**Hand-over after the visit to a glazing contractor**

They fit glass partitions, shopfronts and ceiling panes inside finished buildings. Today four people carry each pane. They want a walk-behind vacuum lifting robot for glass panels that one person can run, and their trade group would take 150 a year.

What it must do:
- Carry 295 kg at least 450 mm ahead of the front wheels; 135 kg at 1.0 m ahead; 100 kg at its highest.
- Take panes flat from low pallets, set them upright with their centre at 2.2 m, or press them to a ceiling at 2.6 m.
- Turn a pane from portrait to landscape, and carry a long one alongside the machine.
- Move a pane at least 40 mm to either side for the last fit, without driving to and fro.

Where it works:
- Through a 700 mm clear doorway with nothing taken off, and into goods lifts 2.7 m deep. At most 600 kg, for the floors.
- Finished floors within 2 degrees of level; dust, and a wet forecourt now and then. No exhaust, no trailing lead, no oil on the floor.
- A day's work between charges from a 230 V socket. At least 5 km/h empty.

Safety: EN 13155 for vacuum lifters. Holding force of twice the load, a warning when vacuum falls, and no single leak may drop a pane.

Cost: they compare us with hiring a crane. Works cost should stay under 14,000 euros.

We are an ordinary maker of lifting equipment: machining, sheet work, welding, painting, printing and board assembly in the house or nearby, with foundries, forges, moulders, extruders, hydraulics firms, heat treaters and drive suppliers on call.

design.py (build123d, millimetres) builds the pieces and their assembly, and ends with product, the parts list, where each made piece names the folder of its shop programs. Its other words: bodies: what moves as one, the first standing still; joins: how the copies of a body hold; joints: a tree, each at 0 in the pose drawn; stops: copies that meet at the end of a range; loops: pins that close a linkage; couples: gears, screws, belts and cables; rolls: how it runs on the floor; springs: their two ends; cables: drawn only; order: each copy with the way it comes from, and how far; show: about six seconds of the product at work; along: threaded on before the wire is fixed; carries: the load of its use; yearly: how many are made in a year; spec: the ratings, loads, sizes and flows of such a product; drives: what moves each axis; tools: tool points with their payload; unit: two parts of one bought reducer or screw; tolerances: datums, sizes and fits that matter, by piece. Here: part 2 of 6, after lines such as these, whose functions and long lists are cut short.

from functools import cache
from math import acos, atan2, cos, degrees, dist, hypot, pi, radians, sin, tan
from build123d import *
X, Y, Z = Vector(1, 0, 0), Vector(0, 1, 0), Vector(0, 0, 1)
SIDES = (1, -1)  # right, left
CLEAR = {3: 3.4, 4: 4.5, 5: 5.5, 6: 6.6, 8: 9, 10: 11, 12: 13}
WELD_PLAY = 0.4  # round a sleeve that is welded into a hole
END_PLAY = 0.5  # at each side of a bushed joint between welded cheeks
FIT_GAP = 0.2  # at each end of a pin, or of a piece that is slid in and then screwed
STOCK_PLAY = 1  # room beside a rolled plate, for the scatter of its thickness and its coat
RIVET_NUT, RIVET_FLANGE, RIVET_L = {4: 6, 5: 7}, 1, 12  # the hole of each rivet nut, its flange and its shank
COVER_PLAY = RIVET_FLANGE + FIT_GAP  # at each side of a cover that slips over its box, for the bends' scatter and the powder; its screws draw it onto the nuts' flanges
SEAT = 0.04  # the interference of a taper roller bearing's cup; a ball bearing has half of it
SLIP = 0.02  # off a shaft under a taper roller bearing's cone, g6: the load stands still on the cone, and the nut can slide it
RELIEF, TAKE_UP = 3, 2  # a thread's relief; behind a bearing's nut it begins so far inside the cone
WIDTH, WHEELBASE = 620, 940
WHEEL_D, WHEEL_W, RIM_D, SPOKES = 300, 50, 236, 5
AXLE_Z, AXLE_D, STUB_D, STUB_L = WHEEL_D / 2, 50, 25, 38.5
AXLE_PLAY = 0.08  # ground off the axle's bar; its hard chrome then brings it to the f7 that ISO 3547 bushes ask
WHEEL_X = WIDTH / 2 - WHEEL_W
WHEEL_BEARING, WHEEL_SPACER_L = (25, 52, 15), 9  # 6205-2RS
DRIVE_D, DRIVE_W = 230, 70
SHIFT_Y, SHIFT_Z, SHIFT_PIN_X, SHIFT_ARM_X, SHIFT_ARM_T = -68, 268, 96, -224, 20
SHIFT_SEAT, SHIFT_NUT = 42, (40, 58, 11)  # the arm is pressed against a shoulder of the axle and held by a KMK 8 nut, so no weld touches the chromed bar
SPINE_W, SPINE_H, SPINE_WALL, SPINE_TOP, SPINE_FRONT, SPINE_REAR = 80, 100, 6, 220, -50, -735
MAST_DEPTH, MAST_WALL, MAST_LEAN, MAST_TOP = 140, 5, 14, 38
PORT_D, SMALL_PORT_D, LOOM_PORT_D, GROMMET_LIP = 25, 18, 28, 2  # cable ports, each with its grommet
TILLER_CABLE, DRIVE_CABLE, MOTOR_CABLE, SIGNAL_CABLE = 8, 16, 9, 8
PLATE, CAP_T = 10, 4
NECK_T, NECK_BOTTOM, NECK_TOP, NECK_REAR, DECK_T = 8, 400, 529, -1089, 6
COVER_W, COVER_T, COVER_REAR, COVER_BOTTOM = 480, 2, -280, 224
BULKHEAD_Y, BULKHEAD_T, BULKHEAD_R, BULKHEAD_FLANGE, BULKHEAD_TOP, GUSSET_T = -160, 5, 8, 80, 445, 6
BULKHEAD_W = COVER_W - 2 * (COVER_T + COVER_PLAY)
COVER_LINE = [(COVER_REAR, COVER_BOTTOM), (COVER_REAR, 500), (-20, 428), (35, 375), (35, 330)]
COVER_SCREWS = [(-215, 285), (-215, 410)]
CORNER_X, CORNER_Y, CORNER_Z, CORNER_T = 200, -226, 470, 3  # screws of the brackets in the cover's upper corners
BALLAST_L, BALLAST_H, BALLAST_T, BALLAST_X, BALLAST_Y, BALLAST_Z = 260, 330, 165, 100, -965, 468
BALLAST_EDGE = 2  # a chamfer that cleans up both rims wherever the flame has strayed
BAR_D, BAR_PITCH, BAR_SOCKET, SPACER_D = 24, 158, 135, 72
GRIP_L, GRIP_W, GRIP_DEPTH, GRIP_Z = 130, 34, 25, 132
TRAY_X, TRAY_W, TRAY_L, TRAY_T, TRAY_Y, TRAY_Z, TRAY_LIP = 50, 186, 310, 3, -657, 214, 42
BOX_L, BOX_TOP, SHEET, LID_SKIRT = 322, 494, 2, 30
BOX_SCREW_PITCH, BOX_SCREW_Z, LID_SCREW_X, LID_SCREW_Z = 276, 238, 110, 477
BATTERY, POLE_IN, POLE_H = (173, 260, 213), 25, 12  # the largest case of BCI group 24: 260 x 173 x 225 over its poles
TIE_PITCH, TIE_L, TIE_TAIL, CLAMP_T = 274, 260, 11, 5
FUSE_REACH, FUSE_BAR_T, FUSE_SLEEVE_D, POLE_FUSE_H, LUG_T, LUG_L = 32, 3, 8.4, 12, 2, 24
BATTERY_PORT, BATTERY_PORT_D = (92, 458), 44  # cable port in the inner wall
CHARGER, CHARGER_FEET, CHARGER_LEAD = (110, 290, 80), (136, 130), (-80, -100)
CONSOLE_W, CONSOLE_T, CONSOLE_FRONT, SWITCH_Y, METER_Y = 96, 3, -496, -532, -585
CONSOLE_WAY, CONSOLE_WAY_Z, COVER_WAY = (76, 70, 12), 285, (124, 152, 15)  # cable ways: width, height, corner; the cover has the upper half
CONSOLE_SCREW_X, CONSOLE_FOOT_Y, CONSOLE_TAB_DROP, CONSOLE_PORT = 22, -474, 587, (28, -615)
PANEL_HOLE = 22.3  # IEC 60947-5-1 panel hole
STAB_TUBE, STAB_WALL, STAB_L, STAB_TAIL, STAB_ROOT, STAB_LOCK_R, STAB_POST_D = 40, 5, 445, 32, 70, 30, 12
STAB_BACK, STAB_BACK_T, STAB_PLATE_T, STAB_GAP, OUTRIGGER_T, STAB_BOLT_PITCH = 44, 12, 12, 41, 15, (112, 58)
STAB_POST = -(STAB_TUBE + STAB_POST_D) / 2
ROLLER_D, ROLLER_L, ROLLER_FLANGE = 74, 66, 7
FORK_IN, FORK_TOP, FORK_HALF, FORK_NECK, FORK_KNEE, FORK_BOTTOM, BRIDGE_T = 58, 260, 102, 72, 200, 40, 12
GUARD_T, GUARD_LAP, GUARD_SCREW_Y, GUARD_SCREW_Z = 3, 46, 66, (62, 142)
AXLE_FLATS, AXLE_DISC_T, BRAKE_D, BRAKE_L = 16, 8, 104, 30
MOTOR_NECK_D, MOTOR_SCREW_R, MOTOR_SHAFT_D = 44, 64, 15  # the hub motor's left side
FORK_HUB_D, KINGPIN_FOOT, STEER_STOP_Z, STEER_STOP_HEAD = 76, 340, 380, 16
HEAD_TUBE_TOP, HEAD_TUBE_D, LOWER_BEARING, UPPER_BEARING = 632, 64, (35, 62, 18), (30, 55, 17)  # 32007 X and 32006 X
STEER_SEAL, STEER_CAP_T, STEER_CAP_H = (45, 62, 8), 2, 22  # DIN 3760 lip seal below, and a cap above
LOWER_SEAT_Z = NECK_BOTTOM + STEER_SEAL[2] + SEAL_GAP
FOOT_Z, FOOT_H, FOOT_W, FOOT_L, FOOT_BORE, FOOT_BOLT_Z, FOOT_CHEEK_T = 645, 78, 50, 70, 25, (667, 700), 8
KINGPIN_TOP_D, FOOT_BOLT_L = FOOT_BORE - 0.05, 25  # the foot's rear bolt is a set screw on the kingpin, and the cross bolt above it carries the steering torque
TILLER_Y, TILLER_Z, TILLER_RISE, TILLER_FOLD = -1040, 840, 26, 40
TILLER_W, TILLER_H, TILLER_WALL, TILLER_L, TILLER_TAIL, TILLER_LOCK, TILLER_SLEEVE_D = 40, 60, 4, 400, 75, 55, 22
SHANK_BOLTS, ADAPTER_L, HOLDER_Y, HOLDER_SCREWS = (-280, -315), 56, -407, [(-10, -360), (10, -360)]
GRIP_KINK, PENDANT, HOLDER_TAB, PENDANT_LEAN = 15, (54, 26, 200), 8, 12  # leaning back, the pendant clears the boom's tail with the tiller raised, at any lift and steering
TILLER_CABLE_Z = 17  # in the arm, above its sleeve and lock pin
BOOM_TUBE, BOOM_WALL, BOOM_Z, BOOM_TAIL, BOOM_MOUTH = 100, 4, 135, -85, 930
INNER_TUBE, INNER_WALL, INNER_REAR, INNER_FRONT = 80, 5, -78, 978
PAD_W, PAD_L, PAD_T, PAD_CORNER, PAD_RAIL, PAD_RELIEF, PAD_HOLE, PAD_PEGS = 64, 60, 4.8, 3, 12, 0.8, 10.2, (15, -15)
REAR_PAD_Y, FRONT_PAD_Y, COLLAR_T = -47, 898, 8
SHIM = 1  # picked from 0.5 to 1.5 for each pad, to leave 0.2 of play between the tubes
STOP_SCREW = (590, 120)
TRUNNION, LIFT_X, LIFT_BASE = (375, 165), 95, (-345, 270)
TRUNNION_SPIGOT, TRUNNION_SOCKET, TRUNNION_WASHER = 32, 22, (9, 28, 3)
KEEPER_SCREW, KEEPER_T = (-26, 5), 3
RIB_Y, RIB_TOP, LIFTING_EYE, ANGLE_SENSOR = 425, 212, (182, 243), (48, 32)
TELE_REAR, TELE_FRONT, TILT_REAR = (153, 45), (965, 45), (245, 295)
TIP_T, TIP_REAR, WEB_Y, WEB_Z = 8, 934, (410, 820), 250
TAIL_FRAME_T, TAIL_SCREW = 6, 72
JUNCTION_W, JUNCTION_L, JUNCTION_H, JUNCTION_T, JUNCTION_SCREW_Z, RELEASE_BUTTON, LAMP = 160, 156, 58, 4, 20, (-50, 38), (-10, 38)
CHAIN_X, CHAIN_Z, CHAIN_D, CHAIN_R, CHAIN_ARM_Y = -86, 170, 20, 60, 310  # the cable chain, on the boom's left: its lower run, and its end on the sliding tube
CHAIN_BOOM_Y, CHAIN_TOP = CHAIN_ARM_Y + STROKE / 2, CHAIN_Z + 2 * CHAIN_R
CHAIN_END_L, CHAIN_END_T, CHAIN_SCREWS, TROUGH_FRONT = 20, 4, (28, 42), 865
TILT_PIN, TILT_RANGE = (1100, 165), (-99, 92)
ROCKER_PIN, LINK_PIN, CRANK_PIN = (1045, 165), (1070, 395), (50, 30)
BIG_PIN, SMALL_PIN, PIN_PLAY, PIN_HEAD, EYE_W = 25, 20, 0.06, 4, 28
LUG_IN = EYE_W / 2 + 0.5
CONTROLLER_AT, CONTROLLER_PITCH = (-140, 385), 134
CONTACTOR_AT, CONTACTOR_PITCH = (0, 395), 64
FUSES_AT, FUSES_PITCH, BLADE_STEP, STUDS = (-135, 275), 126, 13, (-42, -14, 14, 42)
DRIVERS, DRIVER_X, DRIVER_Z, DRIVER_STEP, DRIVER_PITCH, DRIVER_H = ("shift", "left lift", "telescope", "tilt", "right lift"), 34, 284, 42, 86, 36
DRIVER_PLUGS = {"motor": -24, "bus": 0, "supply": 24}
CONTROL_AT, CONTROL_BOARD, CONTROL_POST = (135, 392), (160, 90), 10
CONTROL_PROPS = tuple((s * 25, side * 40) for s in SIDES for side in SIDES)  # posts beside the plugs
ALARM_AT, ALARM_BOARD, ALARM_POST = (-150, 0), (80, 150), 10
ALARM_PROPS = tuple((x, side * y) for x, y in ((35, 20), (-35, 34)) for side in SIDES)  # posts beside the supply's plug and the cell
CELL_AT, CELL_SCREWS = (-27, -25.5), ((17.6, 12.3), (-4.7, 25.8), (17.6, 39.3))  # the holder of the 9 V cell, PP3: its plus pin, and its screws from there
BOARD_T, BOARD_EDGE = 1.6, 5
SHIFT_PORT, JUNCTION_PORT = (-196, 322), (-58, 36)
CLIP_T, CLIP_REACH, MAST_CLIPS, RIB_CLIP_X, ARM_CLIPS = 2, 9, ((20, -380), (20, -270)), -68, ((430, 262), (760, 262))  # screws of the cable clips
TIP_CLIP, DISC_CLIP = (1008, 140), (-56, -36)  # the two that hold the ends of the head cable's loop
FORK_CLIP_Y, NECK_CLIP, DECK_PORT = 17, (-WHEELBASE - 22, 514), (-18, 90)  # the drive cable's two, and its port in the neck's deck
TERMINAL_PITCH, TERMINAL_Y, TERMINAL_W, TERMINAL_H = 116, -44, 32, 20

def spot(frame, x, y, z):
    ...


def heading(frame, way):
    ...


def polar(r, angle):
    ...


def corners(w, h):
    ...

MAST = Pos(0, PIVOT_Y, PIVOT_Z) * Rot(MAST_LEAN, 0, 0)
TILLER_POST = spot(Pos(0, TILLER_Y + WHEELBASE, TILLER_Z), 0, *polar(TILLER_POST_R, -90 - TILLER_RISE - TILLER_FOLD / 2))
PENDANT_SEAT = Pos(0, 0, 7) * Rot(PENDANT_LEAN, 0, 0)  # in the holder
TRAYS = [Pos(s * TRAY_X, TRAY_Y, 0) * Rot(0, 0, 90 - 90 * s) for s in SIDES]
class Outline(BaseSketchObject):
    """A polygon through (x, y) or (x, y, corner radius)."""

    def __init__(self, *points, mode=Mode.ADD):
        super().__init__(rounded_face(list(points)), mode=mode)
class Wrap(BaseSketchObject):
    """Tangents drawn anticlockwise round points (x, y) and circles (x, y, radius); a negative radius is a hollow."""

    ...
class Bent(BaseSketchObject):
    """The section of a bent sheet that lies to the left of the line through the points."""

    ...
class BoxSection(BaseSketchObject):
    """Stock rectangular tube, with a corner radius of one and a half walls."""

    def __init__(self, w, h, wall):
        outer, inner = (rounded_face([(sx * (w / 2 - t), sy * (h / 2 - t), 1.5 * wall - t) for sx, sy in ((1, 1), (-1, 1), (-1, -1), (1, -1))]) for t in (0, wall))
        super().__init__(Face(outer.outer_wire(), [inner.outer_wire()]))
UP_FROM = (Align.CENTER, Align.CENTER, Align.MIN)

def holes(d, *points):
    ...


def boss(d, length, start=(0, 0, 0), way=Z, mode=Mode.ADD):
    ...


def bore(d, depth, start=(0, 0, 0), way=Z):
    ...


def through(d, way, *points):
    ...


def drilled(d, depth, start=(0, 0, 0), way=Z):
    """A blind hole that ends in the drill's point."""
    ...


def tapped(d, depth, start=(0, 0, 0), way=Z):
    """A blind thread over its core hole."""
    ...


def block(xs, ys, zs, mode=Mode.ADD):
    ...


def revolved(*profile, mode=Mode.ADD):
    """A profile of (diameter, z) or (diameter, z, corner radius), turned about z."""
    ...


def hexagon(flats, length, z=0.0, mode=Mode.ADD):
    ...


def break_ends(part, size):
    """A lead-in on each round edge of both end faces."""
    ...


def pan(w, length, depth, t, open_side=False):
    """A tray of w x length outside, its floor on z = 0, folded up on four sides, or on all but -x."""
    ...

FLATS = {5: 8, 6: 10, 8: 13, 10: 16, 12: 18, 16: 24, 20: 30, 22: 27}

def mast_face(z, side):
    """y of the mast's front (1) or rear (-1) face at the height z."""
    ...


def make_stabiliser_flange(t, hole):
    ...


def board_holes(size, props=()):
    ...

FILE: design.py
def make_cover_floor():  # shuts the electrics in from below
    inner, outer, slot = BULKHEAD_W / 2 - BULKHEAD_T, BULKHEAD_W / 2, (GUSSET_T + STOCK_PLAY) / 2
    step, rear = BULKHEAD_T - BULKHEAD_FLANGE - WELD_PLAY, COVER_REAR + COVER_T + GROMMET_LIP + COVER_PLAY - BULKHEAD_Y + BULKHEAD_T
    right = [(slot, -BULKHEAD_FLANGE - WELD_PLAY), (slot, 0), (inner, 0, BULKHEAD_R + 2), (inner, step), (outer, step), (outer, rear, 3)]
    with BuildPart() as part:
        with BuildSketch():
            Outline(*right, *[(-p[0], *p[1:]) for p in right[::-1]])
        extrude(amount=SHEET)
    return part.part


# ---------------------------------------------------------------- covers, ballast and what the covers hide

def make_front_cover():
    with BuildPart() as part:
        with BuildSketch(Plane.YZ):
            Bent(COVER_LINE[::-1], COVER_T, COVER_T)
        extrude(amount=COVER_W / 2 - COVER_T, both=True)
        with BuildSketch(Plane.XZ.offset(-COVER_REAR)):
            with Locations((0, COVER_BOTTOM)):
                RectangleRounded(*COVER_WAY)
        extrude(amount=-COVER_T, mode=Mode.SUBTRACT)
        for s in SIDES:
            bore(CLEAR[5], COVER_T, (s * CORNER_X, COVER_REAR, CORNER_Z), Y)
    return part.part


def make_cover_side():
    with BuildPart() as part:
        with BuildSketch(Plane.YZ):
            Outline(COVER_LINE[0], *[(*p, 2 * COVER_T) for p in COVER_LINE[1:4]], COVER_LINE[4], (-75, 330, 20), (-155, 258, 20), (-155, COVER_BOTTOM, 5))
            holes(CLEAR[5], *COVER_SCREWS, (CORNER_Y, CORNER_Z))
        extrude(amount=COVER_T / 2, both=True)
    return part.part


def make_corner_bracket():
    """Stiffens an upper rear corner of the front cover; built about that corner's inside."""
    x, y = CORNER_X - COVER_W / 2 + COVER_T, CORNER_Y - COVER_REAR - COVER_T
    with BuildPart() as part:
        with BuildSketch():
            Bent([(x - 8, 0), (0, 0), (0, y + 8)], CORNER_T, CORNER_T)
        extrude(amount=9, both=True)
        bore(5, CORNER_T, (x, 0, 0), Y)
        bore(5, CORNER_T, (0, y, 0), -X)
    return part.part


def make_side_shield():
    y = COVER_SCREWS[0][0]
    with BuildPart() as part:
        with BuildSketch(Plane.YZ):
            with Locations((y, 360)):
                RectangleRounded(90, 190, 12)
            with Locations((y, 436)):
                SlotOverall(52, 18, mode=Mode.SUBTRACT)
            holes(CLEAR[5], *COVER_SCREWS)
        extrude(amount=SHEET / 2, both=True)
    return part.part


def make_battery_box():
    out = TRAY_W + SHEET
    with BuildPart() as part:
        with BuildSketch(Plane.XY.offset(TRAY_Z + 4)):
            Bent([(0, -BOX_L / 2), (out, -BOX_L / 2), (out, BOX_L / 2), (0, BOX_L / 2)], SHEET, SHEET)
        extrude(amount=BOX_TOP - SHEET - TRAY_Z - 4)
        through(CLEAR[5], X, *[(0, s * BOX_SCREW_PITCH / 2, BOX_SCREW_Z) for s in SIDES])
        through(RIVET_NUT[5], Y, (LID_SCREW_X, 0, LID_SCREW_Z))
    return part.part


LID_W, LID_L = TRAY_W + 2 * SHEET + COVER_PLAY, BOX_L + 2 * (SHEET + COVER_PLAY)
LIDS = [tray * Pos(LID_W / 2, 0, BOX_TOP + SHEET) * Rot(180, 0, 0) for tray in TRAYS]


def make_battery_lid(charger=False):
    with BuildPart() as part:
        pan(LID_W, LID_L, LID_SKIRT, SHEET, open_side=True)
        through(CLEAR[5], Y, (LID_SCREW_X - LID_W / 2, 0, BOX_TOP + SHEET - LID_SCREW_Z))
        if charger:
            through(6.4, Z, *[(x, y, 0) for x, y in corners(*CHARGER_FEET)])
            through(SMALL_PORT_D, Z, (*CHARGER_LEAD, 0))
    return part.part


def make_charger_lid():
    return make_battery_lid(charger=True)


def make_charger():
    w, length, high = CHARGER
    with BuildPart() as part:
        Box(w, length, high, align=UP_FROM)
        fillet(part.edges().filter_by(Axis.Y), 6)
        with Locations((0, 0, high)), GridLocations(11, 0, 8, 1):
            Box(5, length - 30, 12, mode=Mode.SUBTRACT)
        with BuildSketch():
            with GridLocations(0, CHARGER_FEET[1], 1, 2):
                RectangleRounded(CHARGER_FEET[0] + 16, 30, 6)
            holes(CLEAR[5], *corners(*CHARGER_FEET))
        extrude(amount=SHEET)
        block((-14, 14), (length / 2 - 12, length / 2), (28, 48), Mode.SUBTRACT)  # IEC 60320 C18 inlet, for double-insulated equipment
    return part.part


POLES = [(POLE_IN - BATTERY[0] / 2, s * BATTERY_PORT[0]) for s in SIDES]  # plus, minus


def make_battery():
    w, length, high = BATTERY
    with BuildPart() as part:
        Box(w, length, high, align=UP_FROM)
        fillet(part.edges().filter_by(Axis.Z), 8)
        for (x, y), d in zip(POLES, (20, 17)):  # the plus pole is the thicker one
            boss(d, POLE_H, (x, y, high))
            bore(6, 10, (x, y, high + POLE_H), -Z)
    return part.part


def make_pole_fuse():  # its contacts are its two end faces
    with BuildPart() as part:
        Box(21, 21, POLE_FUSE_H, align=UP_FROM)
        fillet(part.edges().filter_by(Axis.Z), 2)
        bore(FUSE_SLEEVE_D + 0.1, POLE_FUSE_H)
    return part.part


FUSE_TOP = FUSE_BAR_T + POLE_FUSE_H


def make_fuse_bar():  # from the plus pole to the fuse's underside
    with BuildPart() as part:
        with BuildSketch():
            Wrap((0, 0, 12), (-FUSE_REACH, 0, 9))
            holes(FUSE_SLEEVE_D, (0, 0))
            holes(CLEAR[6], (-FUSE_REACH, 0))
        extrude(amount=FUSE_BAR_T)
    return part.part


def make_fuse_insulator():  # moulded round the stud's head, it keeps the stud off the bar and the fuse's lower contact
    with BuildPart() as part:
        revolved((0, -9), (22, -9, 2), (22, 0), (FUSE_SLEEVE_D, 0), (FUSE_SLEEVE_D, FUSE_TOP - 1), (6, FUSE_TOP - 1), (6, -3), (0, -3))
        hexagon(FLATS[6], 4, -7, Mode.SUBTRACT)
    return part.part


def make_fuse_stud():
    with BuildPart() as part:
        hexagon(FLATS[6], 4, -7)
        boss(6, FUSE_TOP + 14, (0, 0, -3))
    return part.part


def make_cable_lug():  # for 16 mm2; its cable leaves along +x
    with BuildPart() as part:
        with BuildSketch():
            Wrap((0, 0, 7), (14, 0, 4))
            holes(CLEAR[6], (0, 0))
        extrude(amount=LUG_T)
        boss(9, LUG_L - 10, (10, 0, 5), X)
    return part.part


def make_battery_clamp():
    with BuildPart() as part:
        with BuildSketch():
            RectangleRounded(30, TIE_PITCH + 22, 5)
            holes(CLEAR[6], *[(0, s * TIE_PITCH / 2) for s in SIDES])
        extrude(amount=CLAMP_T)
    return part.part


def make_console():
    top = BOX_TOP + SHEET
    under, tip = top - CONSOLE_T, top + 36
    with BuildPart() as part:
        with BuildSketch(Plane.YZ):
            Bent([(mast_face(tip, 1), tip), (mast_face(under, 1), under), (CONSOLE_FRONT - CONSOLE_T, under), (CONSOLE_FRONT - CONSOLE_T, SPINE_TOP), (CONSOLE_FOOT_Y + 12, SPINE_TOP)], CONSOLE_T, CONSOLE_T)
        extrude(amount=CONSOLE_W / 2, both=True)
        for s in SIDES:
            bore(CLEAR[5], CONSOLE_T, (s * CONSOLE_SCREW_X, CONSOLE_FOOT_Y, SPINE_TOP))
            bore(CLEAR[5], CONSOLE_T, spot(MAST, s * CONSOLE_SCREW_X, MAST_DEPTH / 2, -CONSOLE_TAB_DROP), heading(MAST, Y))
        through(PANEL_HOLE, Z, (0, SWITCH_Y, 0), (0, METER_Y, 0))
        through(LOOM_PORT_D, Z, *[(s * CONSOLE_PORT[0], CONSOLE_PORT[1], 0) for s in SIDES])
        with BuildSketch(Plane.XZ.offset(-CONSOLE_FRONT)):
            with Locations((0, CONSOLE_WAY_Z)):
                RectangleRounded(*CONSOLE_WAY)
        extrude(amount=CONSOLE_T, mode=Mode.SUBTRACT)
    return part.part


@cache
def make_panel_part(kind):
    """22 mm panel parts, with the face that bears on the panel at z = 0."""
    with BuildPart() as part:
        boss(22, 14, way=-Z)
        boss(18, 24, way=-Z)
        if kind == "switch":
            revolved((0, 0), (38, 0), (38, 6, 2), (22, 8), (18, 26), (0, 26))
            with BuildSketch(Plane.XY.offset(26)):
                Wrap((0, 0, 10), (0, 34, 5))
            extrude(amount=12)
        elif kind == "meter":
            revolved((0, 0), (44, 0), (44, 8, 2), (38, 8), (38, 7), (0, 7))
        elif kind == "button":
            revolved((0, 0), (30, 0), (30, 8, 2), (24, 8), (24, 10, 1), (0, 10))
        elif kind == "siren":
            revolved((0, 0), (44, 0), (44, 28, 6), (16, 28), (12, 20), (0, 20))
        elif kind == "lamp":
            revolved((0, 0), (26, 0), (26, 2), (20, 2), (20, 7, 4), (0, 7))
        else:
            revolved((0, 0), (28, 0), (28, 4), (21, 4), (21, 16), (0, 16))
    return part.part


def make_traction_controller():
    with BuildPart() as part:
        Box(CONTROLLER_PITCH + 16, 90, 4, align=UP_FROM)
        Box(CONTROLLER_PITCH - 16, 86, 36, align=UP_FROM)
        chamfer(part.edges().group_by(Axis.Z)[-1], 4)
        for x in STUDS:
            boss(10, 8, (x, -24, 36))  # B-, M1, M2, B+
        block((-24, 24), (14, 30), (36, 46))  # signal plug
        through(CLEAR[5], Z, *[(s * CONTROLLER_PITCH / 2, 0, 0) for s in SIDES])
    return part.part


def make_contactor():
    with BuildPart() as part:
        Box(CONTACTOR_PITCH + 14, 24, 4, align=UP_FROM)
        boss(44, 36)
        block((-24, 24), (-18, 18), (36, 52))
        for s in SIDES:
            boss(10, 8, (s * 14, 0, 52))
        through(CLEAR[5], Z, *[(s * CONTACTOR_PITCH / 2, 0, 0) for s in SIDES])
    return part.part


def make_motor_driver():
    with BuildPart() as part:
        Box(DRIVER_STEP - 4, DRIVER_PITCH + 14, 4, align=UP_FROM)
        Box(DRIVER_STEP - 4, DRIVER_PITCH - 16, DRIVER_H - 8, align=UP_FROM)
        chamfer(part.edges().group_by(Axis.Z)[-1], 2)
        with Locations(*[(0, y, 0) for y in DRIVER_PLUGS.values()]):
            Box(28, 12, DRIVER_H, align=UP_FROM)
        through(CLEAR[5], Z, *[(0, s * DRIVER_PITCH / 2, 0) for s in SIDES])
    return part.part


def make_fuse_block():
    with BuildPart() as part:
        Box(FUSES_PITCH + 16, 60, 4, align=UP_FROM)
        Box(FUSES_PITCH - 16, 60, 22, align=UP_FROM)
        with Locations((0, 4, 22)), GridLocations(BLADE_STEP, 0, 8, 1):
            Box(5, 19, 12, align=UP_FROM)
        for x in STUDS:
            boss(10, 8, (x, -18, 22))  # minus bar, drivers' bar, main fuse out, main fuse in with the key's and the vacuum's bar
        through(CLEAR[5], Z, *[(s * FUSES_PITCH / 2, 0, 0) for s in SIDES])
    return part.part


@cache
def make_flanged_block(pitch, w, high, hole):
    """A sensor or terminal block with a screw lug at each end."""
    with BuildPart() as part:
        with BuildSketch():
            SlotCenterToCenter(pitch, min(w, 18))
            holes(hole, *[(s * pitch / 2, 0) for s in SIDES])
        extrude(amount=4)
        Box(pitch - 16, w, high, align=UP_FROM)
        chamfer(part.edges().group_by(Axis.Z)[-1], 2)
    return part.part


@cache
def make_board(size, props=()):
    with BuildPart() as part:
        with BuildSketch():
            RectangleRounded(*size, 3)
            holes(3.2, *board_holes(size, props))
        extrude(amount=BOARD_T)
    return part.part


def make_control_board():
    return make_board(CONTROL_BOARD, CONTROL_PROPS)


def make_alarm_board():
    with BuildPart() as part:
        add(make_board(ALARM_BOARD, ALARM_PROPS))
        through(2.3, Z, *[Vector(CELL_AT) + p for p in CELL_SCREWS])
    return part.part


def make_ballast(edge=BALLAST_EDGE):
    with BuildPart() as part:
        with BuildSketch():
            RectangleRounded(BALLAST_L, BALLAST_H, 8)
        extrude(amount=BALLAST_T)
        if edge:
            chamfer(part.edges().filter_by(Plane.XY), edge)
        for s in SIDES:
            drilled(BAR_D + 0.5, BAR_SOCKET, (s * BAR_PITCH / 2, 0, 0))
            through(CLEAR[10], Z, (s * BAR_PITCH / 2, 0, 0))
        with BuildSketch(Plane.XY.offset(BALLAST_T)):
            with Locations((0, GRIP_Z)):
                SlotOverall(GRIP_L, GRIP_W)
        extrude(amount=-GRIP_DEPTH, mode=Mode.SUBTRACT)
    return part.part


def make_ballast_bar():
    half = BALLAST_X + BAR_SOCKET - 2
    with BuildPart() as part:
        Cylinder(BAR_D / 2, 2 * half)
        for s in SIDES:
            tapped(10, 24, (0, 0, s * half), -s * Z)
    return part.part


def make_ballast_spacer():
    with BuildPart() as part:
        boss(SPACER_D, BALLAST_X - SPINE_W / 2 - NECK_T)
        through(BAR_D + 0.5, Z, (0, 0, 0))
        break_ends(part, 1)
    return part.part


# ---------------------------------------------------------------- front axle and stabilisers

def nut_seat(d, face, end):
    """The relief (diameter, from, to) and the fine thread (diameter, pitch, from, to) for a shaft nut."""
    start = face - TAKE_UP
    return (d - 2.3, start, start + RELIEF), (d, 1.5, start + 0.6 * RELIEF, end)


def relieve(d, start, end):
    revolved((d, start), (2 * d, start), (2 * d, end), (d, end), mode=Mode.SUBTRACT)


AXLE_HALF = WHEEL_X - 4
AXLE_RELIEF, AXLE_THREAD = nut_seat(SHIFT_NUT[0], SHIFT_ARM_T - SHIFT_ARM_X, AXLE_HALF)  # M40 x 1.5


def make_axle():
    """z points to the left, where the shift arm sits."""
    with BuildPart() as part:
        boss(AXLE_D - AXLE_PLAY, AXLE_HALF - SHIFT_ARM_X, (0, 0, -AXLE_HALF))
        boss(SHIFT_SEAT + SEAT, AXLE_RELIEF[1])
        boss(SHIFT_NUT[0], AXLE_HALF)
        break_ends(part, 1)
        relieve(*AXLE_RELIEF)
        Cylinder(16, 2 * WHEEL_X)
        Cylinder(STUB_D / 2, 2 * (WHEEL_X + STUB_L))
        break_ends(part, 1)
        for s in SIDES:
            tapped(10, 26, (0, 0, s * (WHEEL_X + STUB_L)), -s * Z)
    return part.part


def make_shift_arm():
    eye = (-SHIFT_Y, SHIFT_Z - AXLE_Z)
    with BuildPart() as part:
        with BuildSketch():
            Wrap((0, 0, 42), (*eye, 24))
            holes(SHIFT_SEAT, (0, 0))
            holes(CLEAR[12], eye)
        extrude(amount=SHIFT_ARM_T)
    return part.part


def make_wheel_rim():
    outside, width = WHEEL_BEARING[1:]
    with BuildPart() as part:
        revolved((RIM_D - 22, 4), (RIM_D - 8, 1), (RIM_D, 1), (RIM_D, WHEEL_W - 1), (RIM_D - 8, WHEEL_W - 1), (RIM_D - 22, WHEEL_W - 4))
        boss(68, WHEEL_W)
        with BuildSketch(Plane.XY.offset(10)):
            with PolarLocations(0, SPOKES):
                Outline((20, -17), (RIM_D / 2 - 8, -11), (RIM_D / 2 - 8, 11), (20, 17))
        extrude(amount=WHEEL_W - 17)
        through(46, Z, (0, 0, 0))
        bore(outside - SEAT / 2, width)
        bore(outside - SEAT / 2, WHEEL_W, (0, 0, width + WHEEL_SPACER_L))
    return part.part


@cache
def make_tyre(inside, outside, width, edge):
    with BuildPart() as part:
        revolved((inside, 0), (outside, 0, edge), (outside, width, edge), (inside, width))
    return part.part


def make_wheel_cap():
    d = WHEEL_BEARING[1]
    with BuildPart() as part:
        revolved((d - 4, -9), (d, -9), (d, 0, 1), (0, 0), (0, -2), (d - 4, -2))
    return part.part


def make_wheel_spacer():
    with BuildPart() as part:
        boss(32, WHEEL_SPACER_L)
        bore(STUB_D + 0.3, WHEEL_SPACER_L)
        break_ends(part, 0.3)
    return part.part


def make_stabiliser_back():
    return make_stabiliser_flange(STAB_BACK_T, CLEAR[10])


def make_stabiliser_cheek():
    with BuildPart() as part:
        with BuildSketch():
            Wrap((0, 0, 42), (-STAB_BACK, 38), (-STAB_BACK, -38))
            holes(SMALL_PIN, (0, 0))
            holes(12.4, (STAB_POST, STAB_POST))
            holes(10.4, (0, -STAB_LOCK_R), (STAB_LOCK_R, 0))
        extrude(amount=STAB_PLATE_T / 2, both=True)
    return part.part


def make_stabiliser_post():
    with BuildPart() as part:
        Cylinder(STAB_POST_D / 2, STAB_GAP + 2 * STAB_PLATE_T)
    return part.part


def make_stabiliser_root():  # solid bar, butt-welded to the arm's tube
    with BuildPart() as part:
        with BuildSketch(Plane.XZ.offset(-STAB_TAIL)):
            RectangleRounded(STAB_TUBE, STAB_TUBE, 2)
        extrude(amount=STAB_TAIL + STAB_ROOT)
        through(SMALL_PIN, Z, (0, 0, 0))
        through(10.3, Z, (0, -STAB_LOCK_R, 0))
    return part.part


def make_stabiliser_arm():
    with BuildPart() as part:
        with BuildSketch(Plane.XZ.offset(STAB_ROOT)):
            BoxSection(STAB_TUBE, STAB_TUBE, STAB_WALL)
        extrude(amount=STAB_L - STAB_ROOT)
        bore(6, STAB_TUBE, (0, 30 - STAB_L, 0), -Z)  # vent and drain
    return part.part


def make_roller_stub():
    length = ROLLER_FLANGE + ROLLER_L - 5
    with BuildPart() as part:
        boss(STAB_TUBE + 2, ROLLER_FLANGE)
        boss(BIG_PIN - 0.3, length)
        break_ends(part, 1)
        tapped(10, 20, (0, 0, length), -Z)
    return part.part


def make_roller():
    with BuildPart() as part:
        revolved((BIG_PIN, 0), (ROLLER_D, 0, 10), (ROLLER_D, ROLLER_L, 10), (36, ROLLER_L), (36, ROLLER_L - 6), (BIG_PIN, ROLLER_L - 6))
    return part.part


# ---------------------------------------------------------------- steering, drive wheel and tiller

MOTOR_SCREWS = [polar(MOTOR_SCREW_R, 45 + 90 * k) for k in range(4)]  # up, and to the rear, from the wheel's axis


def make_fork_leg(brake=False):
    """The hub motor comes up into its slot."""
    axle, slot = DRIVE_D / 2, (MOTOR_NECK_D if brake else AXLE_FLATS) / 2 + 0.15
    top = (slot, axle + slot, slot - 0.1) if brake else (slot, axle + 10, 4)
    with BuildPart() as part:
        with BuildSketch(Plane.YZ):
            right = [top, (slot, FORK_BOTTOM, 3), (FORK_HALF, FORK_BOTTOM, 5), (FORK_HALF, FORK_KNEE, 6), (FORK_NECK, FORK_TOP)]
            Outline(*right, *[(-p[0], *p[1:]) for p in right[::-1]])
            holes(5, *[(s * GUARD_SCREW_Y, z) for s in SIDES for z in GUARD_SCREW_Z])
            if brake:
                holes(CLEAR[8], *[(y, axle + z) for z, y in MOTOR_SCREWS])
        extrude(amount=PLATE / 2, both=True)
    return part.part


def make_brake_leg():  # the left leg, to which the motor's flange is screwed
    return make_fork_leg(brake=True)


BRIDGE_HALF = FORK_IN + PLATE + 4


def make_fork_bridge():
    with BuildPart() as part:
        with BuildSketch():
            RectangleRounded(2 * BRIDGE_HALF, 2 * FORK_NECK - 12, 6)
            holes(30.4, (0, 0))
        extrude(amount=BRIDGE_T)
        tapped(5, 10, (-BRIDGE_HALF, FORK_CLIP_Y, BRIDGE_T / 2), X)
    return part.part


def make_fork_hub():
    foot = FORK_TOP + BRIDGE_T
    with BuildPart() as part:
        boss(FORK_HUB_D, NECK_BOTTOM - 4 - foot)
        break_ends(part, 1)
        boss(STEER_SEAL[0], LOWER_SEAT_Z - foot)  # the seal runs here
        boss(30, 8, way=-Z)
        through(20, Z, (0, 0, 0))
        bore(LOWER_BEARING[0], LOWER_SEAT_Z - KINGPIN_FOOT, (0, 0, LOWER_SEAT_Z - foot), -Z)
        break_ends(part, 1)
        bore(CLEAR[10], FORK_HUB_D, (0, 0, STEER_STOP_Z - foot), Y)
    return part.part


KINGPIN_RELIEF, KINGPIN_THREAD = nut_seat(UPPER_BEARING[0], HEAD_TUBE_TOP - KINGPIN_FOOT, FOOT_Z - STEER_CAP_T - KINGPIN_FOOT)  # M30 x 1.5


def make_kingpin():  # its foot is pressed into the fork hub, and both cones slide on it
    with BuildPart() as part:
        boss(LOWER_BEARING[0] + SEAT, LOWER_SEAT_Z - 2 - KINGPIN_FOOT)
        boss(LOWER_BEARING[0] - SLIP, LOWER_SEAT_Z + LOWER_BEARING[2] + 2 - KINGPIN_FOOT)
        boss(33, HEAD_TUBE_TOP - UPPER_BEARING[2] - 3 - KINGPIN_FOOT)
        boss(UPPER_BEARING[0] - SLIP, KINGPIN_THREAD[3])
        boss(KINGPIN_TOP_D, FOOT_Z + FOOT_H - 2 - KINGPIN_FOOT)
        relieve(*KINGPIN_RELIEF)
        break_ends(part, 1)
        through(10, Y, (0, 0, STEER_STOP_Z - KINGPIN_FOOT))
        through(10.2, X, (0, 0, FOOT_BOLT_Z[1] - KINGPIN_FOOT))
    return part.part


def make_steering_cap():  # turns with the kingpin; its skirt hangs over the head tube, and grease fills the gap
    inside = HEAD_TUBE_D + 2
    with BuildPart() as part:
        boss(inside + 2 * STEER_CAP_T, STEER_CAP_H, way=-Z)
        bore(inside, STEER_CAP_H, (0, 0, -STEER_CAP_T), -Z)
        through(FOOT_BORE, Z, (0, 0, 0))
        break_ends(part, 0.5)
    return part.part


def make_wheel_guard():
    """Its sides are folded round the fork's legs, and screwed to them."""
    side, face, window = FORK_IN + PLATE, -FORK_HALF - GUARD_T, FORK_KNEE - 12
    with BuildPart() as part:
        with BuildSketch(Plane.YZ):
            Bent([(face - 22, 26), (face, 26), (face, FORK_KNEE), (4 - FORK_NECK, FORK_TOP + 10)], GUARD_T, 6)
        extrude(amount=side - GUARD_T, both=True)
        with BuildSketch(Plane.XY.offset(FORK_BOTTOM + 4)):
            Bent([(side, GUARD_LAP - FORK_HALF), (side, face), (-side, face), (-side, GUARD_LAP - FORK_HALF)], GUARD_T, GUARD_T)
        extrude(amount=window - FORK_BOTTOM - 4)
        block((-48, 48), (face - 8, face + 4), (54, window), Mode.SUBTRACT)
        with BuildSketch(Plane.YZ):
            Bent([(face - 18, window - 38), (face, window - 8), (face, window)], GUARD_T, 6)  # the mud flap
        extrude(amount=38, both=True)
        through(CLEAR[5], X, *[(0, -GUARD_SCREW_Y, z) for z in GUARD_SCREW_Z])
    return part.part


AXLE_END, BRAKE_FACE = FORK_IN + PLATE + AXLE_DISC_T + 22, FORK_IN + PLATE + STOCK_PLAY
ARMATURE, BRAKE_DISC = (76, -50, -4), (80, 10, 16)  # diameter, from, to


def make_drive_motor():
    """The hub motor's housing; z points to the right. Its hollow neck takes the shaft through the left leg to the brake."""
    d, start, end = ARMATURE
    with BuildPart() as part:
        revolved((0, -BRAKE_FACE), (MOTOR_NECK_D, -BRAKE_FACE), (MOTOR_NECK_D, -FORK_IN), (165, -FORK_IN, 5), (165, -38), (150, -38), (150, 4), (0, 4))
        bore(d + 1, end - start + 0.4, (0, 0, start - 0.2))
        through(MOTOR_SHAFT_D + 0.1, Z, (0, 0, 0))
        for x, y in MOTOR_SCREWS:
            bore(8, 14, (x, y, -FORK_IN))
    return part.part


def make_drive_rotor():  # armature, with the brake's disc on one end of its shaft and the gearbox's sun on the other
    with BuildPart() as part:
        boss(MOTOR_SHAFT_D, BRAKE_FACE + BRAKE_DISC[2] + 18, (0, 0, 18), -Z)
        boss(ARMATURE[0], ARMATURE[2] - ARMATURE[1], (0, 0, ARMATURE[1]))
        boss(BRAKE_DISC[0], BRAKE_DISC[2] - BRAKE_DISC[1], (0, 0, -BRAKE_FACE - BRAKE_DISC[1]), -Z)
    return part.part


def make_drive_stub():
    """Carries the rim's right side."""
    with BuildPart() as part:
        boss(20, AXLE_END - FORK_IN, (0, 0, FORK_IN))
        for s in SIDES:
            block((-12, 12), (s * AXLE_FLATS / 2, s * 12), (FORK_IN, FORK_IN + PLATE), Mode.SUBTRACT)
        boss(40, FORK_IN - 26, (0, 0, 26))
    return part.part


def make_drive_rim():  # the gearbox lies in its web, without its teeth
    with BuildPart() as part:
        revolved((150.2, -DRIVE_W / 2), (190, -DRIVE_W / 2), (190, DRIVE_W / 2), (170, DRIVE_W / 2), (150, 50, 8), (40.2, 50), (40.2, 25.8), (0, 25.8), (0, 4.2), (150.2, 4.2))
        bore(MOTOR_SHAFT_D + 1, 19)
    return part.part


def make_drive_brake():
    """Its springs clamp the rotor's disc when the coil is dead; the gland on top takes the motor's leads too."""
    d, start, end = BRAKE_DISC
    with BuildPart() as part:
        revolved((0, 0), (BRAKE_D, 0), (BRAKE_D, BRAKE_L, 4), (0, BRAKE_L))
        boss(DRIVE_CABLE + 5, 22, (BRAKE_D / 2 - 6, 0, BRAKE_L / 2), X)
        bore(d + 2, end - start + 0.4, (0, 0, start - 0.2))
        bore(MOTOR_SHAFT_D + 1, start)
    return part.part


def make_axle_disc():
    with BuildPart() as part:
        boss(80, AXLE_DISC_T)
        bore(20.5, AXLE_DISC_T)
        break_ends(part, 1.5)
    return part.part


def make_tiller_foot():
    with BuildPart() as part:
        Box(FOOT_W, FOOT_L, FOOT_H, align=UP_FROM)
        through(FOOT_BORE, Z, (0, 0, 0))
        bore(10, FOOT_L, (0, 0, FOOT_BOLT_Z[0] - FOOT_Z), -Y)
        through(10.2, X, (0, 0, FOOT_BOLT_Z[1] - FOOT_Z))
    return part.part


def make_foot_cheek():
    hinge, half = (TILLER_Y + WHEELBASE, TILLER_Z), FOOT_L / 2 - 5
    locks = [tuple(a + b for a, b in zip(hinge, polar(TILLER_LOCK, -TILLER_RISE - fold))) for fold in (0, TILLER_FOLD)]
    with BuildPart() as part:
        with BuildSketch(Plane.YZ):
            Wrap((half - 5, FOOT_Z + 11, 5), (half - 55, 780, 55), (*hinge, 30), (TILLER_POST.Y, TILLER_POST.Z, 14), (-88, 775, 20), (-half - 25, 715, -25), (5 - half, FOOT_Z + 11, 5))
            holes(12.4, hinge, (TILLER_POST.Y, TILLER_POST.Z))
            holes(10.4, *locks)
            holes(CLEAR[10], (0, FOOT_BOLT_Z[1]))
        extrude(amount=FOOT_CHEEK_T / 2, both=True)
    return part.part


def make_tiller_post():
    with BuildPart() as part:
        Cylinder(STAB_POST_D / 2, FOOT_W + 2 * FOOT_CHEEK_T)
    return part.part


def make_tiller_arm():
    with BuildPart() as part:
        with BuildSketch(Plane.XZ.offset(-TILLER_TAIL)):
            BoxSection(TILLER_W, TILLER_H, TILLER_WALL)
        extrude(amount=TILLER_TAIL + TILLER_L)
        through(TILLER_SLEEVE_D + WELD_PLAY, X, (0, 0, 0))
        through(10.4, X, (0, TILLER_LOCK, 0))
        through(CLEAR[8], X, *[(0, y, 0) for y in SHANK_BOLTS])
        for x, y in HOLDER_SCREWS:
            bore(4, TILLER_H, (x, y, 0))
    return part.part


def make_tiller_sleeve():
    with BuildPart() as part:
        Cylinder(TILLER_SLEEVE_D / 2, FOOT_W - 2 * END_PLAY)
        through(12.2, Z, (0, 0, 0))
        break_ends(part, 0.5)
    return part.part


def make_tiller_plug():  # keeps the cable off the arm's sawn edge
    with BuildPart() as part:
        with BuildSketch():
            RectangleRounded(TILLER_W, TILLER_H, 1.5 * TILLER_WALL)
        extrude(amount=3)
        with BuildSketch():
            RectangleRounded(TILLER_W - 2 * TILLER_WALL, TILLER_H - 2 * TILLER_WALL, TILLER_WALL / 2)
        extrude(amount=-10)
        through(TILLER_CABLE + 3, Z, (0, TILLER_CABLE_Z, 0))
        fillet(part.faces().sort_by(Axis.Z)[-1].inner_wires().edges(), 2.5)
    return part.part


def make_tiller_collar():
    with BuildPart() as part:
        with BuildSketch(Plane.XZ.offset(TILLER_L - ADAPTER_L)):
            with Locations((0, -1)):
                BoxSection(TILLER_W + 10, TILLER_H + 10, 4)
        extrude(amount=ADAPTER_L - 8)
        for x, y in HOLDER_SCREWS:
            bore(CLEAR[4], TILLER_H, (x, y, 0))
    return part.part

def make_pendant_holder():
    w, t, _ = PENDANT
    seat, reach = Plane(PENDANT_SEAT), HOLDER_SCREWS[0][1] - HOLDER_Y + 11
    with BuildPart() as part:
        with BuildSketch(seat.offset(-12)):
            RectangleRounded(w + 7, t + 7, 8)
        extrude(amount=79)
        split(bisect_by=Plane.XY)
        split(bisect_by=Plane(spot(PENDANT_SEAT, 0, 0, 51), z_dir=heading(PENDANT_SEAT, (0, 0.6, -1))))
        with BuildSketch():
            Outline((-22, 10), (22, 10), (22, reach, 8), (-22, reach, 8))
            holes(CLEAR[4], *[(x, y - HOLDER_Y) for x, y in HOLDER_SCREWS])
        extrude(amount=HOLDER_TAB)
        with BuildSketch(Plane.YZ):
            Outline((9, 0), (reach - 4, 0), (reach - 4, HOLDER_TAB), (9, 40))  # rib
        extrude(amount=3, both=True)
        with BuildSketch(seat):
            RectangleRounded(w + 1, t + 1, 5)
            with Locations((w / 2, 0)):
                Rectangle(w, 12)  # for the lead
        extrude(amount=80, mode=Mode.SUBTRACT)
    return part.part


KEY_ROWS = [PENDANT[2] - 28 - 27 * k for k in range(4)]  # lift, telescope, tilt, side shift


def make_pendant():
    w, t, high = PENDANT
    with BuildPart() as part:
        with BuildSketch():
            RectangleRounded(w, t, 6)
        extrude(amount=high)
        fillet(part.edges().group_by(Axis.Z)[-1], 5)
        block((-20, 20), (-t / 2, 1 - t / 2), (58, high - 8), Mode.SUBTRACT)
    return part.part


def make_pendant_keys():
    t, high = PENDANT[1:]
    with BuildPart() as part:
        block((-20, 20), (-t / 2, 1 - t / 2), (58, high - 8))
        with BuildSketch(Plane.XZ.offset(t / 2)):
            with Locations(*[(s * 9.5, z) for s in SIDES for z in KEY_ROWS]):
                RectangleRounded(15, 16, 4)
        extrude(amount=1.5)
    return part.part


# The tiller head's sections: y, width, bottom, top, corner radius; and those of its wings: x, front, rear, bottom, top
GRIP_ROWS = [(-9, 54, -30, 32, 10), (-70, 64, -30, 38, 14), (-140, 92, -32, 45, 20), (-230, 104, -38, 49, 22), (-318, 96, -41, 47, 16)]
WING_ROWS = [(0, -100, -256, -24, 46), (60, -118, -252, -24, 46), (105, -160, -246, -24, 36), (130, -185, -240, -22, 18)]
LOOP_D, LOOP_LINE = 36, [(76, -290, 6), (182, -280, -22), (178, -175, -6), (70, -140, 16)]
THROTTLE_X, STOP_BUTTON_Y, HORN = (52, 72), -140, (98, -216, 30)


@cache
def make_grip_body():
    with BuildPart() as part:
        for y, w, low, top, r in GRIP_ROWS:
            with BuildSketch(Plane.XZ.offset(-y)):
                with Locations((0, (low + top) / 2)):
                    RectangleRounded(w, top - low, r)
        loft()
        for x, front, rear, low, top in [(-row[0], *row[1:]) for row in WING_ROWS[:0:-1]] + WING_ROWS:
            with BuildSketch(Plane.YZ.offset(x)):
                with Locations(((front + rear) / 2, (low + top) / 2)):
                    RectangleRounded(front - rear, top - low, 13)
        loft()
    return part.part


@cache
def make_grip_loop(side):
    with BuildPart() as part:
        with BuildLine() as line:
            FilletPolyline([(side * x, y, z) for x, y, z in LOOP_LINE], radius=42)
        with BuildSketch(Plane(line.wire() @ 0, z_dir=line.wire() % 0)):
            Circle(LOOP_D / 2)
        sweep(path=line.wire())
    return part.part


def make_grip_base():
    shank = Plane(Rot(-GRIP_KINK, 0, 0))
    with BuildPart() as part:
        add(make_grip_body())
        split(bisect_by=Plane.XY.offset(3), keep=Keep.BOTTOM)
        for s in SIDES:
            add(make_grip_loop(s))
        boss(16, 170, (-85, *LOOP_LINE[0][1:]), X)
        with BuildSketch(Plane(shank.location * Plane.XZ.offset(24).location)):
            with Locations((0, -0.5)):
                RectangleRounded(TILLER_W - 2 * (TILLER_WALL + FIT_GAP), TILLER_H - 2 * (TILLER_WALL + FIT_GAP) - 1, 2)
        extrude(amount=-24 - TILLER_L - SHANK_BOLTS[0] - 18)
        through(CLEAR[8], X, *[shank.from_local_coords((0, TILLER_L + y, 0)) for y in SHANK_BOLTS])
    return part.part


def make_grip_top():
    with BuildPart() as part:
        add(make_grip_body())
        split(bisect_by=Plane.XY.offset(3))
        add(make_grip_base(), mode=Mode.SUBTRACT)
        bore(22, 30, (0, STOP_BUTTON_Y, 36))
        for s in SIDES:
            block((s * HORN[0] - 10, s * HORN[0] + 10), (HORN[1] - 13, HORN[1] + 13), (HORN[2], 60), Mode.SUBTRACT)
    return part.part


def make_belly_switch():
    y, w, low, top, _ = GRIP_ROWS[-1]
    with BuildPart() as part:
        with BuildSketch(Plane.YZ):
            Outline((y, low), (y, top), (y - 24, top - 2, 12), (y - 34, 0, 60), (y - 22, low - 2, 12))
        extrude(amount=w / 2 - 2, both=True)
        fillet([e for e in part.edges() if abs(e.center().X) > w / 4 and e.center().Y < y - 0.1], 6)
    return part.part


def make_throttle():
    with BuildPart() as part:
        with BuildSketch(Plane.YZ):
            Wrap((0, 0, 20), (-12, 28, 9), (-14, -34, 9))
            holes(16.2, (0, 0))
        extrude(amount=8, both=True)
        fillet([e for e in part.edges() if abs(e.center().X) > 7 and hypot(e.center().Y, e.center().Z) > 12], 4)
    return part.part


def make_stop_button():
    with BuildPart() as part:
        revolved((0, 0), (22, 0), (22, 22), (42, 22), (42, 36, 9), (0, 39))
    return part.part


def make_horn_button():
    with BuildPart() as part:
        Box(20, 26, 10, align=UP_FROM)
        fillet(part.edges().group_by(Axis.Z)[-1], 3)
    return part.part


# ---------------------------------------------------------------- boom

BOOM_TOP, BOOM_BOTTOM = BOOM_Z + BOOM_TUBE / 2, BOOM_Z - BOOM_TUBE / 2


def make_outer_tube():
    with BuildPart() as part:
        with BuildSketch(Plane.XZ.offset(-BOOM_TAIL)):
            BoxSection(BOOM_TUBE, BOOM_TUBE, BOOM_WALL)
        extrude(amount=BOOM_TAIL - BOOM_MOUTH)
        for way in (X, Z):
            through(10, way, *[(0, FRONT_PAD_Y + y, 0) for y in PAD_PEGS])
        bore(10, BOOM_TUBE, (0, STOP_SCREW[0], STOP_SCREW[1] - BOOM_Z), X)
        for y in CHAIN_SCREWS:
            bore(5, BOOM_TUBE, (0, CHAIN_BOOM_Y - y, CHAIN_Z - BOOM_Z), -X)
    return part.part


def make_boom_cheek():
    y, z = LIFTING_EYE
    with BuildPart() as part:
        with BuildSketch(Plane.YZ):
            Wrap((0, 0, -BOOM_TAIL), (TELE_REAR[0] + 6, TELE_REAR[1] + 8, 38), (262, 68, -30), (RIB_Y, 98), (RIB_Y, 200), (y + 50, 215, -15), (y, z, 33), (y - 50, 194, -15), (BOOM_TAIL, 179))
            holes(BIG_PIN, (0, 0))
            holes(SMALL_PIN, TELE_REAR)
            holes(TRUNNION_SPIGOT + WELD_PLAY, TRUNNION)
            holes(6, KEEPER_SCREW)
            holes(8, ANGLE_SENSOR)
            holes(36, LIFTING_EYE)
        extrude(amount=PLATE / 2, both=True)
    return part.part


def make_pivot_keeper():
    """Screwed to the pivot pin's end and to the cheek, it stops the pin from turning."""
    with BuildPart() as part:
        with BuildSketch():
            Wrap((0, 0, 16), (*KEEPER_SCREW, 8))
            holes(CLEAR[10], (0, 0))
            holes(CLEAR[6], KEEPER_SCREW)
        extrude(amount=KEEPER_T)
    return part.part


TRUNNION_L = LIFT_X - LUG_IN - BOOM_TUBE / 2 - PLATE
TRUNNION_PIN_L = TRUNNION_SOCKET + 2 * LUG_IN


def make_trunnion():
    """The socket of a lift rod's pin."""
    with BuildPart() as part:
        boss(44, TRUNNION_L)
        boss(TRUNNION_SPIGOT, PLATE - 1, way=-Z)
        bore(SMALL_PIN, TRUNNION_SOCKET, (0, 0, TRUNNION_L), -Z)
        break_ends(part, 1)
        through(8, Z, (0, 0, 0))
    return part.part


def make_trunnion_pin():  # hardened, with no shoulder to crack at; a screw through it clamps it in its socket
    with BuildPart() as part:
        boss(SMALL_PIN - SLIP, TRUNNION_PIN_L)
        through(CLEAR[8], Z, (0, 0, 0))
        break_ends(part, 0.6)
    return part.part


def make_chain_trough():
    wall, floor = -BOOM_TUBE / 2, CHAIN_Z - CHAIN_D / 2 - SHEET
    outside = CHAIN_X - CHAIN_D / 2 - 6
    with BuildPart() as part:
        with BuildSketch(Plane.XZ.offset(-CHAIN_BOOM_Y - 2)):
            Bent([(outside, floor + 22), (outside, floor), (wall, floor), (wall, floor + 22)], SHEET, SHEET)
        extrude(amount=CHAIN_BOOM_Y + 2 - TROUGH_FRONT)
    return part.part


@cache
def make_chain_end(reach):  # its foot lies on z = 0, and the chain leaves along +x, reach above it
    half = CHAIN_D / 2 + 2
    with BuildPart() as part:
        block((-CHAIN_SCREWS[1] - 7, 0), (-half, half), (0, CHAIN_END_T))
        block((-CHAIN_END_L, 0), (-half, half), (0, reach + half + 2))
        fillet(part.edges().group_by(Axis.Z)[-1].filter_by(Axis.X), 4)
        through(CHAIN_D, X, (0, 0, reach))
        through(CLEAR[5], Z, *[(-x, 0, 0) for x in CHAIN_SCREWS])
    return part.part


def make_boom_rib():
    inside = BOOM_TUBE / 2 + 0.3
    right = [(inside, BOOM_TOP, 2), (inside, 100), (64, 100, 4), (64, 150, 8), (100, 165, 8), (100, RIB_TOP, 10)]
    with BuildPart() as part:
        with BuildSketch(Plane.XZ):
            Outline(*right, *[(-p[0], *p[1:]) for p in right[::-1]])
        extrude(amount=-PLATE)
        tapped(5, 10, (RIB_CLIP_X, PLATE / 2, RIB_TOP), -Z)
    return part.part


def make_collar_plate():
    with BuildPart() as part:
        with BuildSketch():
            RectangleRounded(84, 54, 4)
            holes(10, *[(0, y) for y in PAD_PEGS])
        extrude(amount=COLLAR_T)
    return part.part


def make_stop_boss():
    with BuildPart() as part:
        boss(22, COLLAR_T)
        bore(10, COLLAR_T)
    return part.part


@cache
def make_eye_boss(span):
    """Welded inside a cheek, to bring the pin's seat up to an actuator's eye."""
    with BuildPart() as part:
        boss(36, span / 2 - LUG_IN)
        through(SMALL_PIN, Z, (0, 0, 0))
        break_ends(part, 0.6)
    return part.part


def make_long_boss():
    return make_eye_boss(BOOM_TUBE)


def make_short_boss():
    return make_eye_boss(INNER_TUBE)


def make_tail_frame():
    with BuildPart() as part:
        with BuildSketch():
            RectangleRounded(BOOM_TUBE - 4, BOOM_TUBE - 4, 4)
            holes(70, (0, 0))
            holes(5, *corners(TAIL_SCREW, TAIL_SCREW))
        extrude(amount=TAIL_FRAME_T)
    return part.part


def make_tail_cover():
    with BuildPart() as part:
        with BuildSketch():
            RectangleRounded(BOOM_TUBE, BOOM_TUBE - 2, 6)
            holes(CLEAR[5], *corners(TAIL_SCREW, TAIL_SCREW))
        extrude(amount=SHEET)
    return part.part


def make_junction_base():
    half = JUNCTION_L / 2 - SHEET - COVER_PLAY
    with BuildPart() as part:
        with BuildSketch(Plane.YZ):
            Bent([(-half, 32), (-half, 0), (half, 0), (half, 32)], JUNCTION_T, JUNCTION_T)
        extrude(amount=45, both=True)
        with BuildSketch():
            RectangleRounded(JUNCTION_W - 2 * SHEET - 2, 2 * half - 24, 5)
            with Locations(*[(s * (JUNCTION_W / 2 - 6), 25) for s in SIDES]):
                RectangleRounded(28, 56, 6, mode=Mode.SUBTRACT)  # cable ways, beside the cheeks
        extrude(amount=JUNCTION_T)
        through(RIVET_NUT[4], Y, (0, 0, JUNCTION_SCREW_Z))
        through(4, Z, *[(s * TERMINAL_PITCH / 2, TERMINAL_Y, 0) for s in SIDES])
    return part.part


def make_junction_cover():
    """Built upside down, as it is folded."""
    with BuildPart() as part:
        pan(JUNCTION_W, JUNCTION_L, JUNCTION_H, SHEET)
        through(CLEAR[4], Y, (0, 0, JUNCTION_H + 2 - JUNCTION_SCREW_Z))
        through(PANEL_HOLE, X, (0, -RELEASE_BUTTON[0], JUNCTION_H + 2 - RELEASE_BUTTON[1]))
        bore(PANEL_HOLE, JUNCTION_W, (0, -LAMP[0], JUNCTION_H + 2 - LAMP[1]), X)
        bore(PORT_D, JUNCTION_L, (JUNCTION_PORT[0], 0, JUNCTION_H + 2 - JUNCTION_PORT[1]), -Y)  # for the cables to the sliding tube
    return part.part


def make_angle_sensor():
    with BuildPart() as part:
        revolved((0, -9), (8, -9), (8, 0), (34, 0), (34, 10, 3), (0, 10))
    return part.part


def make_inner_tube():
    with BuildPart() as part:
        with BuildSketch(Plane.XZ.offset(-INNER_REAR)):
            BoxSection(INNER_TUBE, INNER_TUBE, INNER_WALL)
        extrude(amount=INNER_REAR - INNER_FRONT)
        for way in (X, Z):
            through(6, way, *[(0, REAR_PAD_Y + y, 0) for y in PAD_PEGS])
    return part.part


def make_inner_cap():
    with BuildPart() as part:
        with BuildSketch():
            RectangleRounded(INNER_TUBE - 6, INNER_TUBE - 6, 5)
            holes(6, (0, -26))
        extrude(amount=CAP_T)
    return part.part


def make_slide_pad():  # its back lies on z = 0; the collar's screws peg the front ones, and screws' heads the rear ones
    with BuildPart() as part:
        with BuildSketch():
            RectangleRounded(PAD_W, PAD_L, PAD_CORNER)
            holes(PAD_HOLE, *[(0, y) for y in PAD_PEGS])
        extrude(amount=PAD_T)
        with Locations((0, 0, PAD_T)):
            Box(PAD_W - 2 * PAD_RAIL, PAD_L, 2 * PAD_RELIEF, mode=Mode.SUBTRACT)
    return part.part


def make_pad_shim():
    with BuildPart() as part:
        with BuildSketch():
            RectangleRounded(PAD_W, PAD_L, PAD_CORNER)
            holes(10.5, *[(0, y) for y in PAD_PEGS])
        extrude(amount=SHIM)
    return part.part


def make_pad_peg():  # DIN 7984 M6 x 8
    with BuildPart() as part:
        revolved((0, -8), (5, -8), (6, -7.5), (6, 0), (10, 0), (10, 4), (0, 4))
        hexagon(4, 3, 1, Mode.SUBTRACT)
    return part.part


def make_tip_cheek():
    """The nose of the sliding tube, with the long arm that reaches back to the tilt actuator's eye."""
    with BuildPart() as part:
        with BuildSketch(Plane.YZ):
            Wrap((*TILT_PIN, 34), (985, 252, 45), (880, 287, 10), (835, 308, -18), (785, 310, 22), (400, 330, -30), (*TILT_REAR, 27), (330, 264, 20),
                 (TIP_REAR - 16, 210, -16), (*TELE_FRONT, TELE_FRONT[0] - TIP_REAR), (1070, 88, -30))
            holes(BIG_PIN, TILT_PIN)
            holes(SMALL_PIN, ROCKER_PIN, TILT_REAR, TELE_FRONT)
            holes(5, *ARM_CLIPS, TIP_CLIP, *[(CHAIN_ARM_Y - y, CHAIN_TOP) for y in CHAIN_SCREWS])
            with Locations((985, 240)):
                SlotOverall(56, 44, rotation=-30, mode=Mode.SUBTRACT)
        extrude(amount=TIP_T / 2, both=True)
    return part.part


def make_arm_web():
    with BuildPart() as part:
        with BuildSketch():
            Rectangle(INNER_TUBE, WEB_Y[1] - WEB_Y[0])
            with GridLocations(0, 130, 1, 3):
                SlotOverall(80, 36, rotation=90, mode=Mode.SUBTRACT)
        extrude(amount=CAP_T)
    return part.part
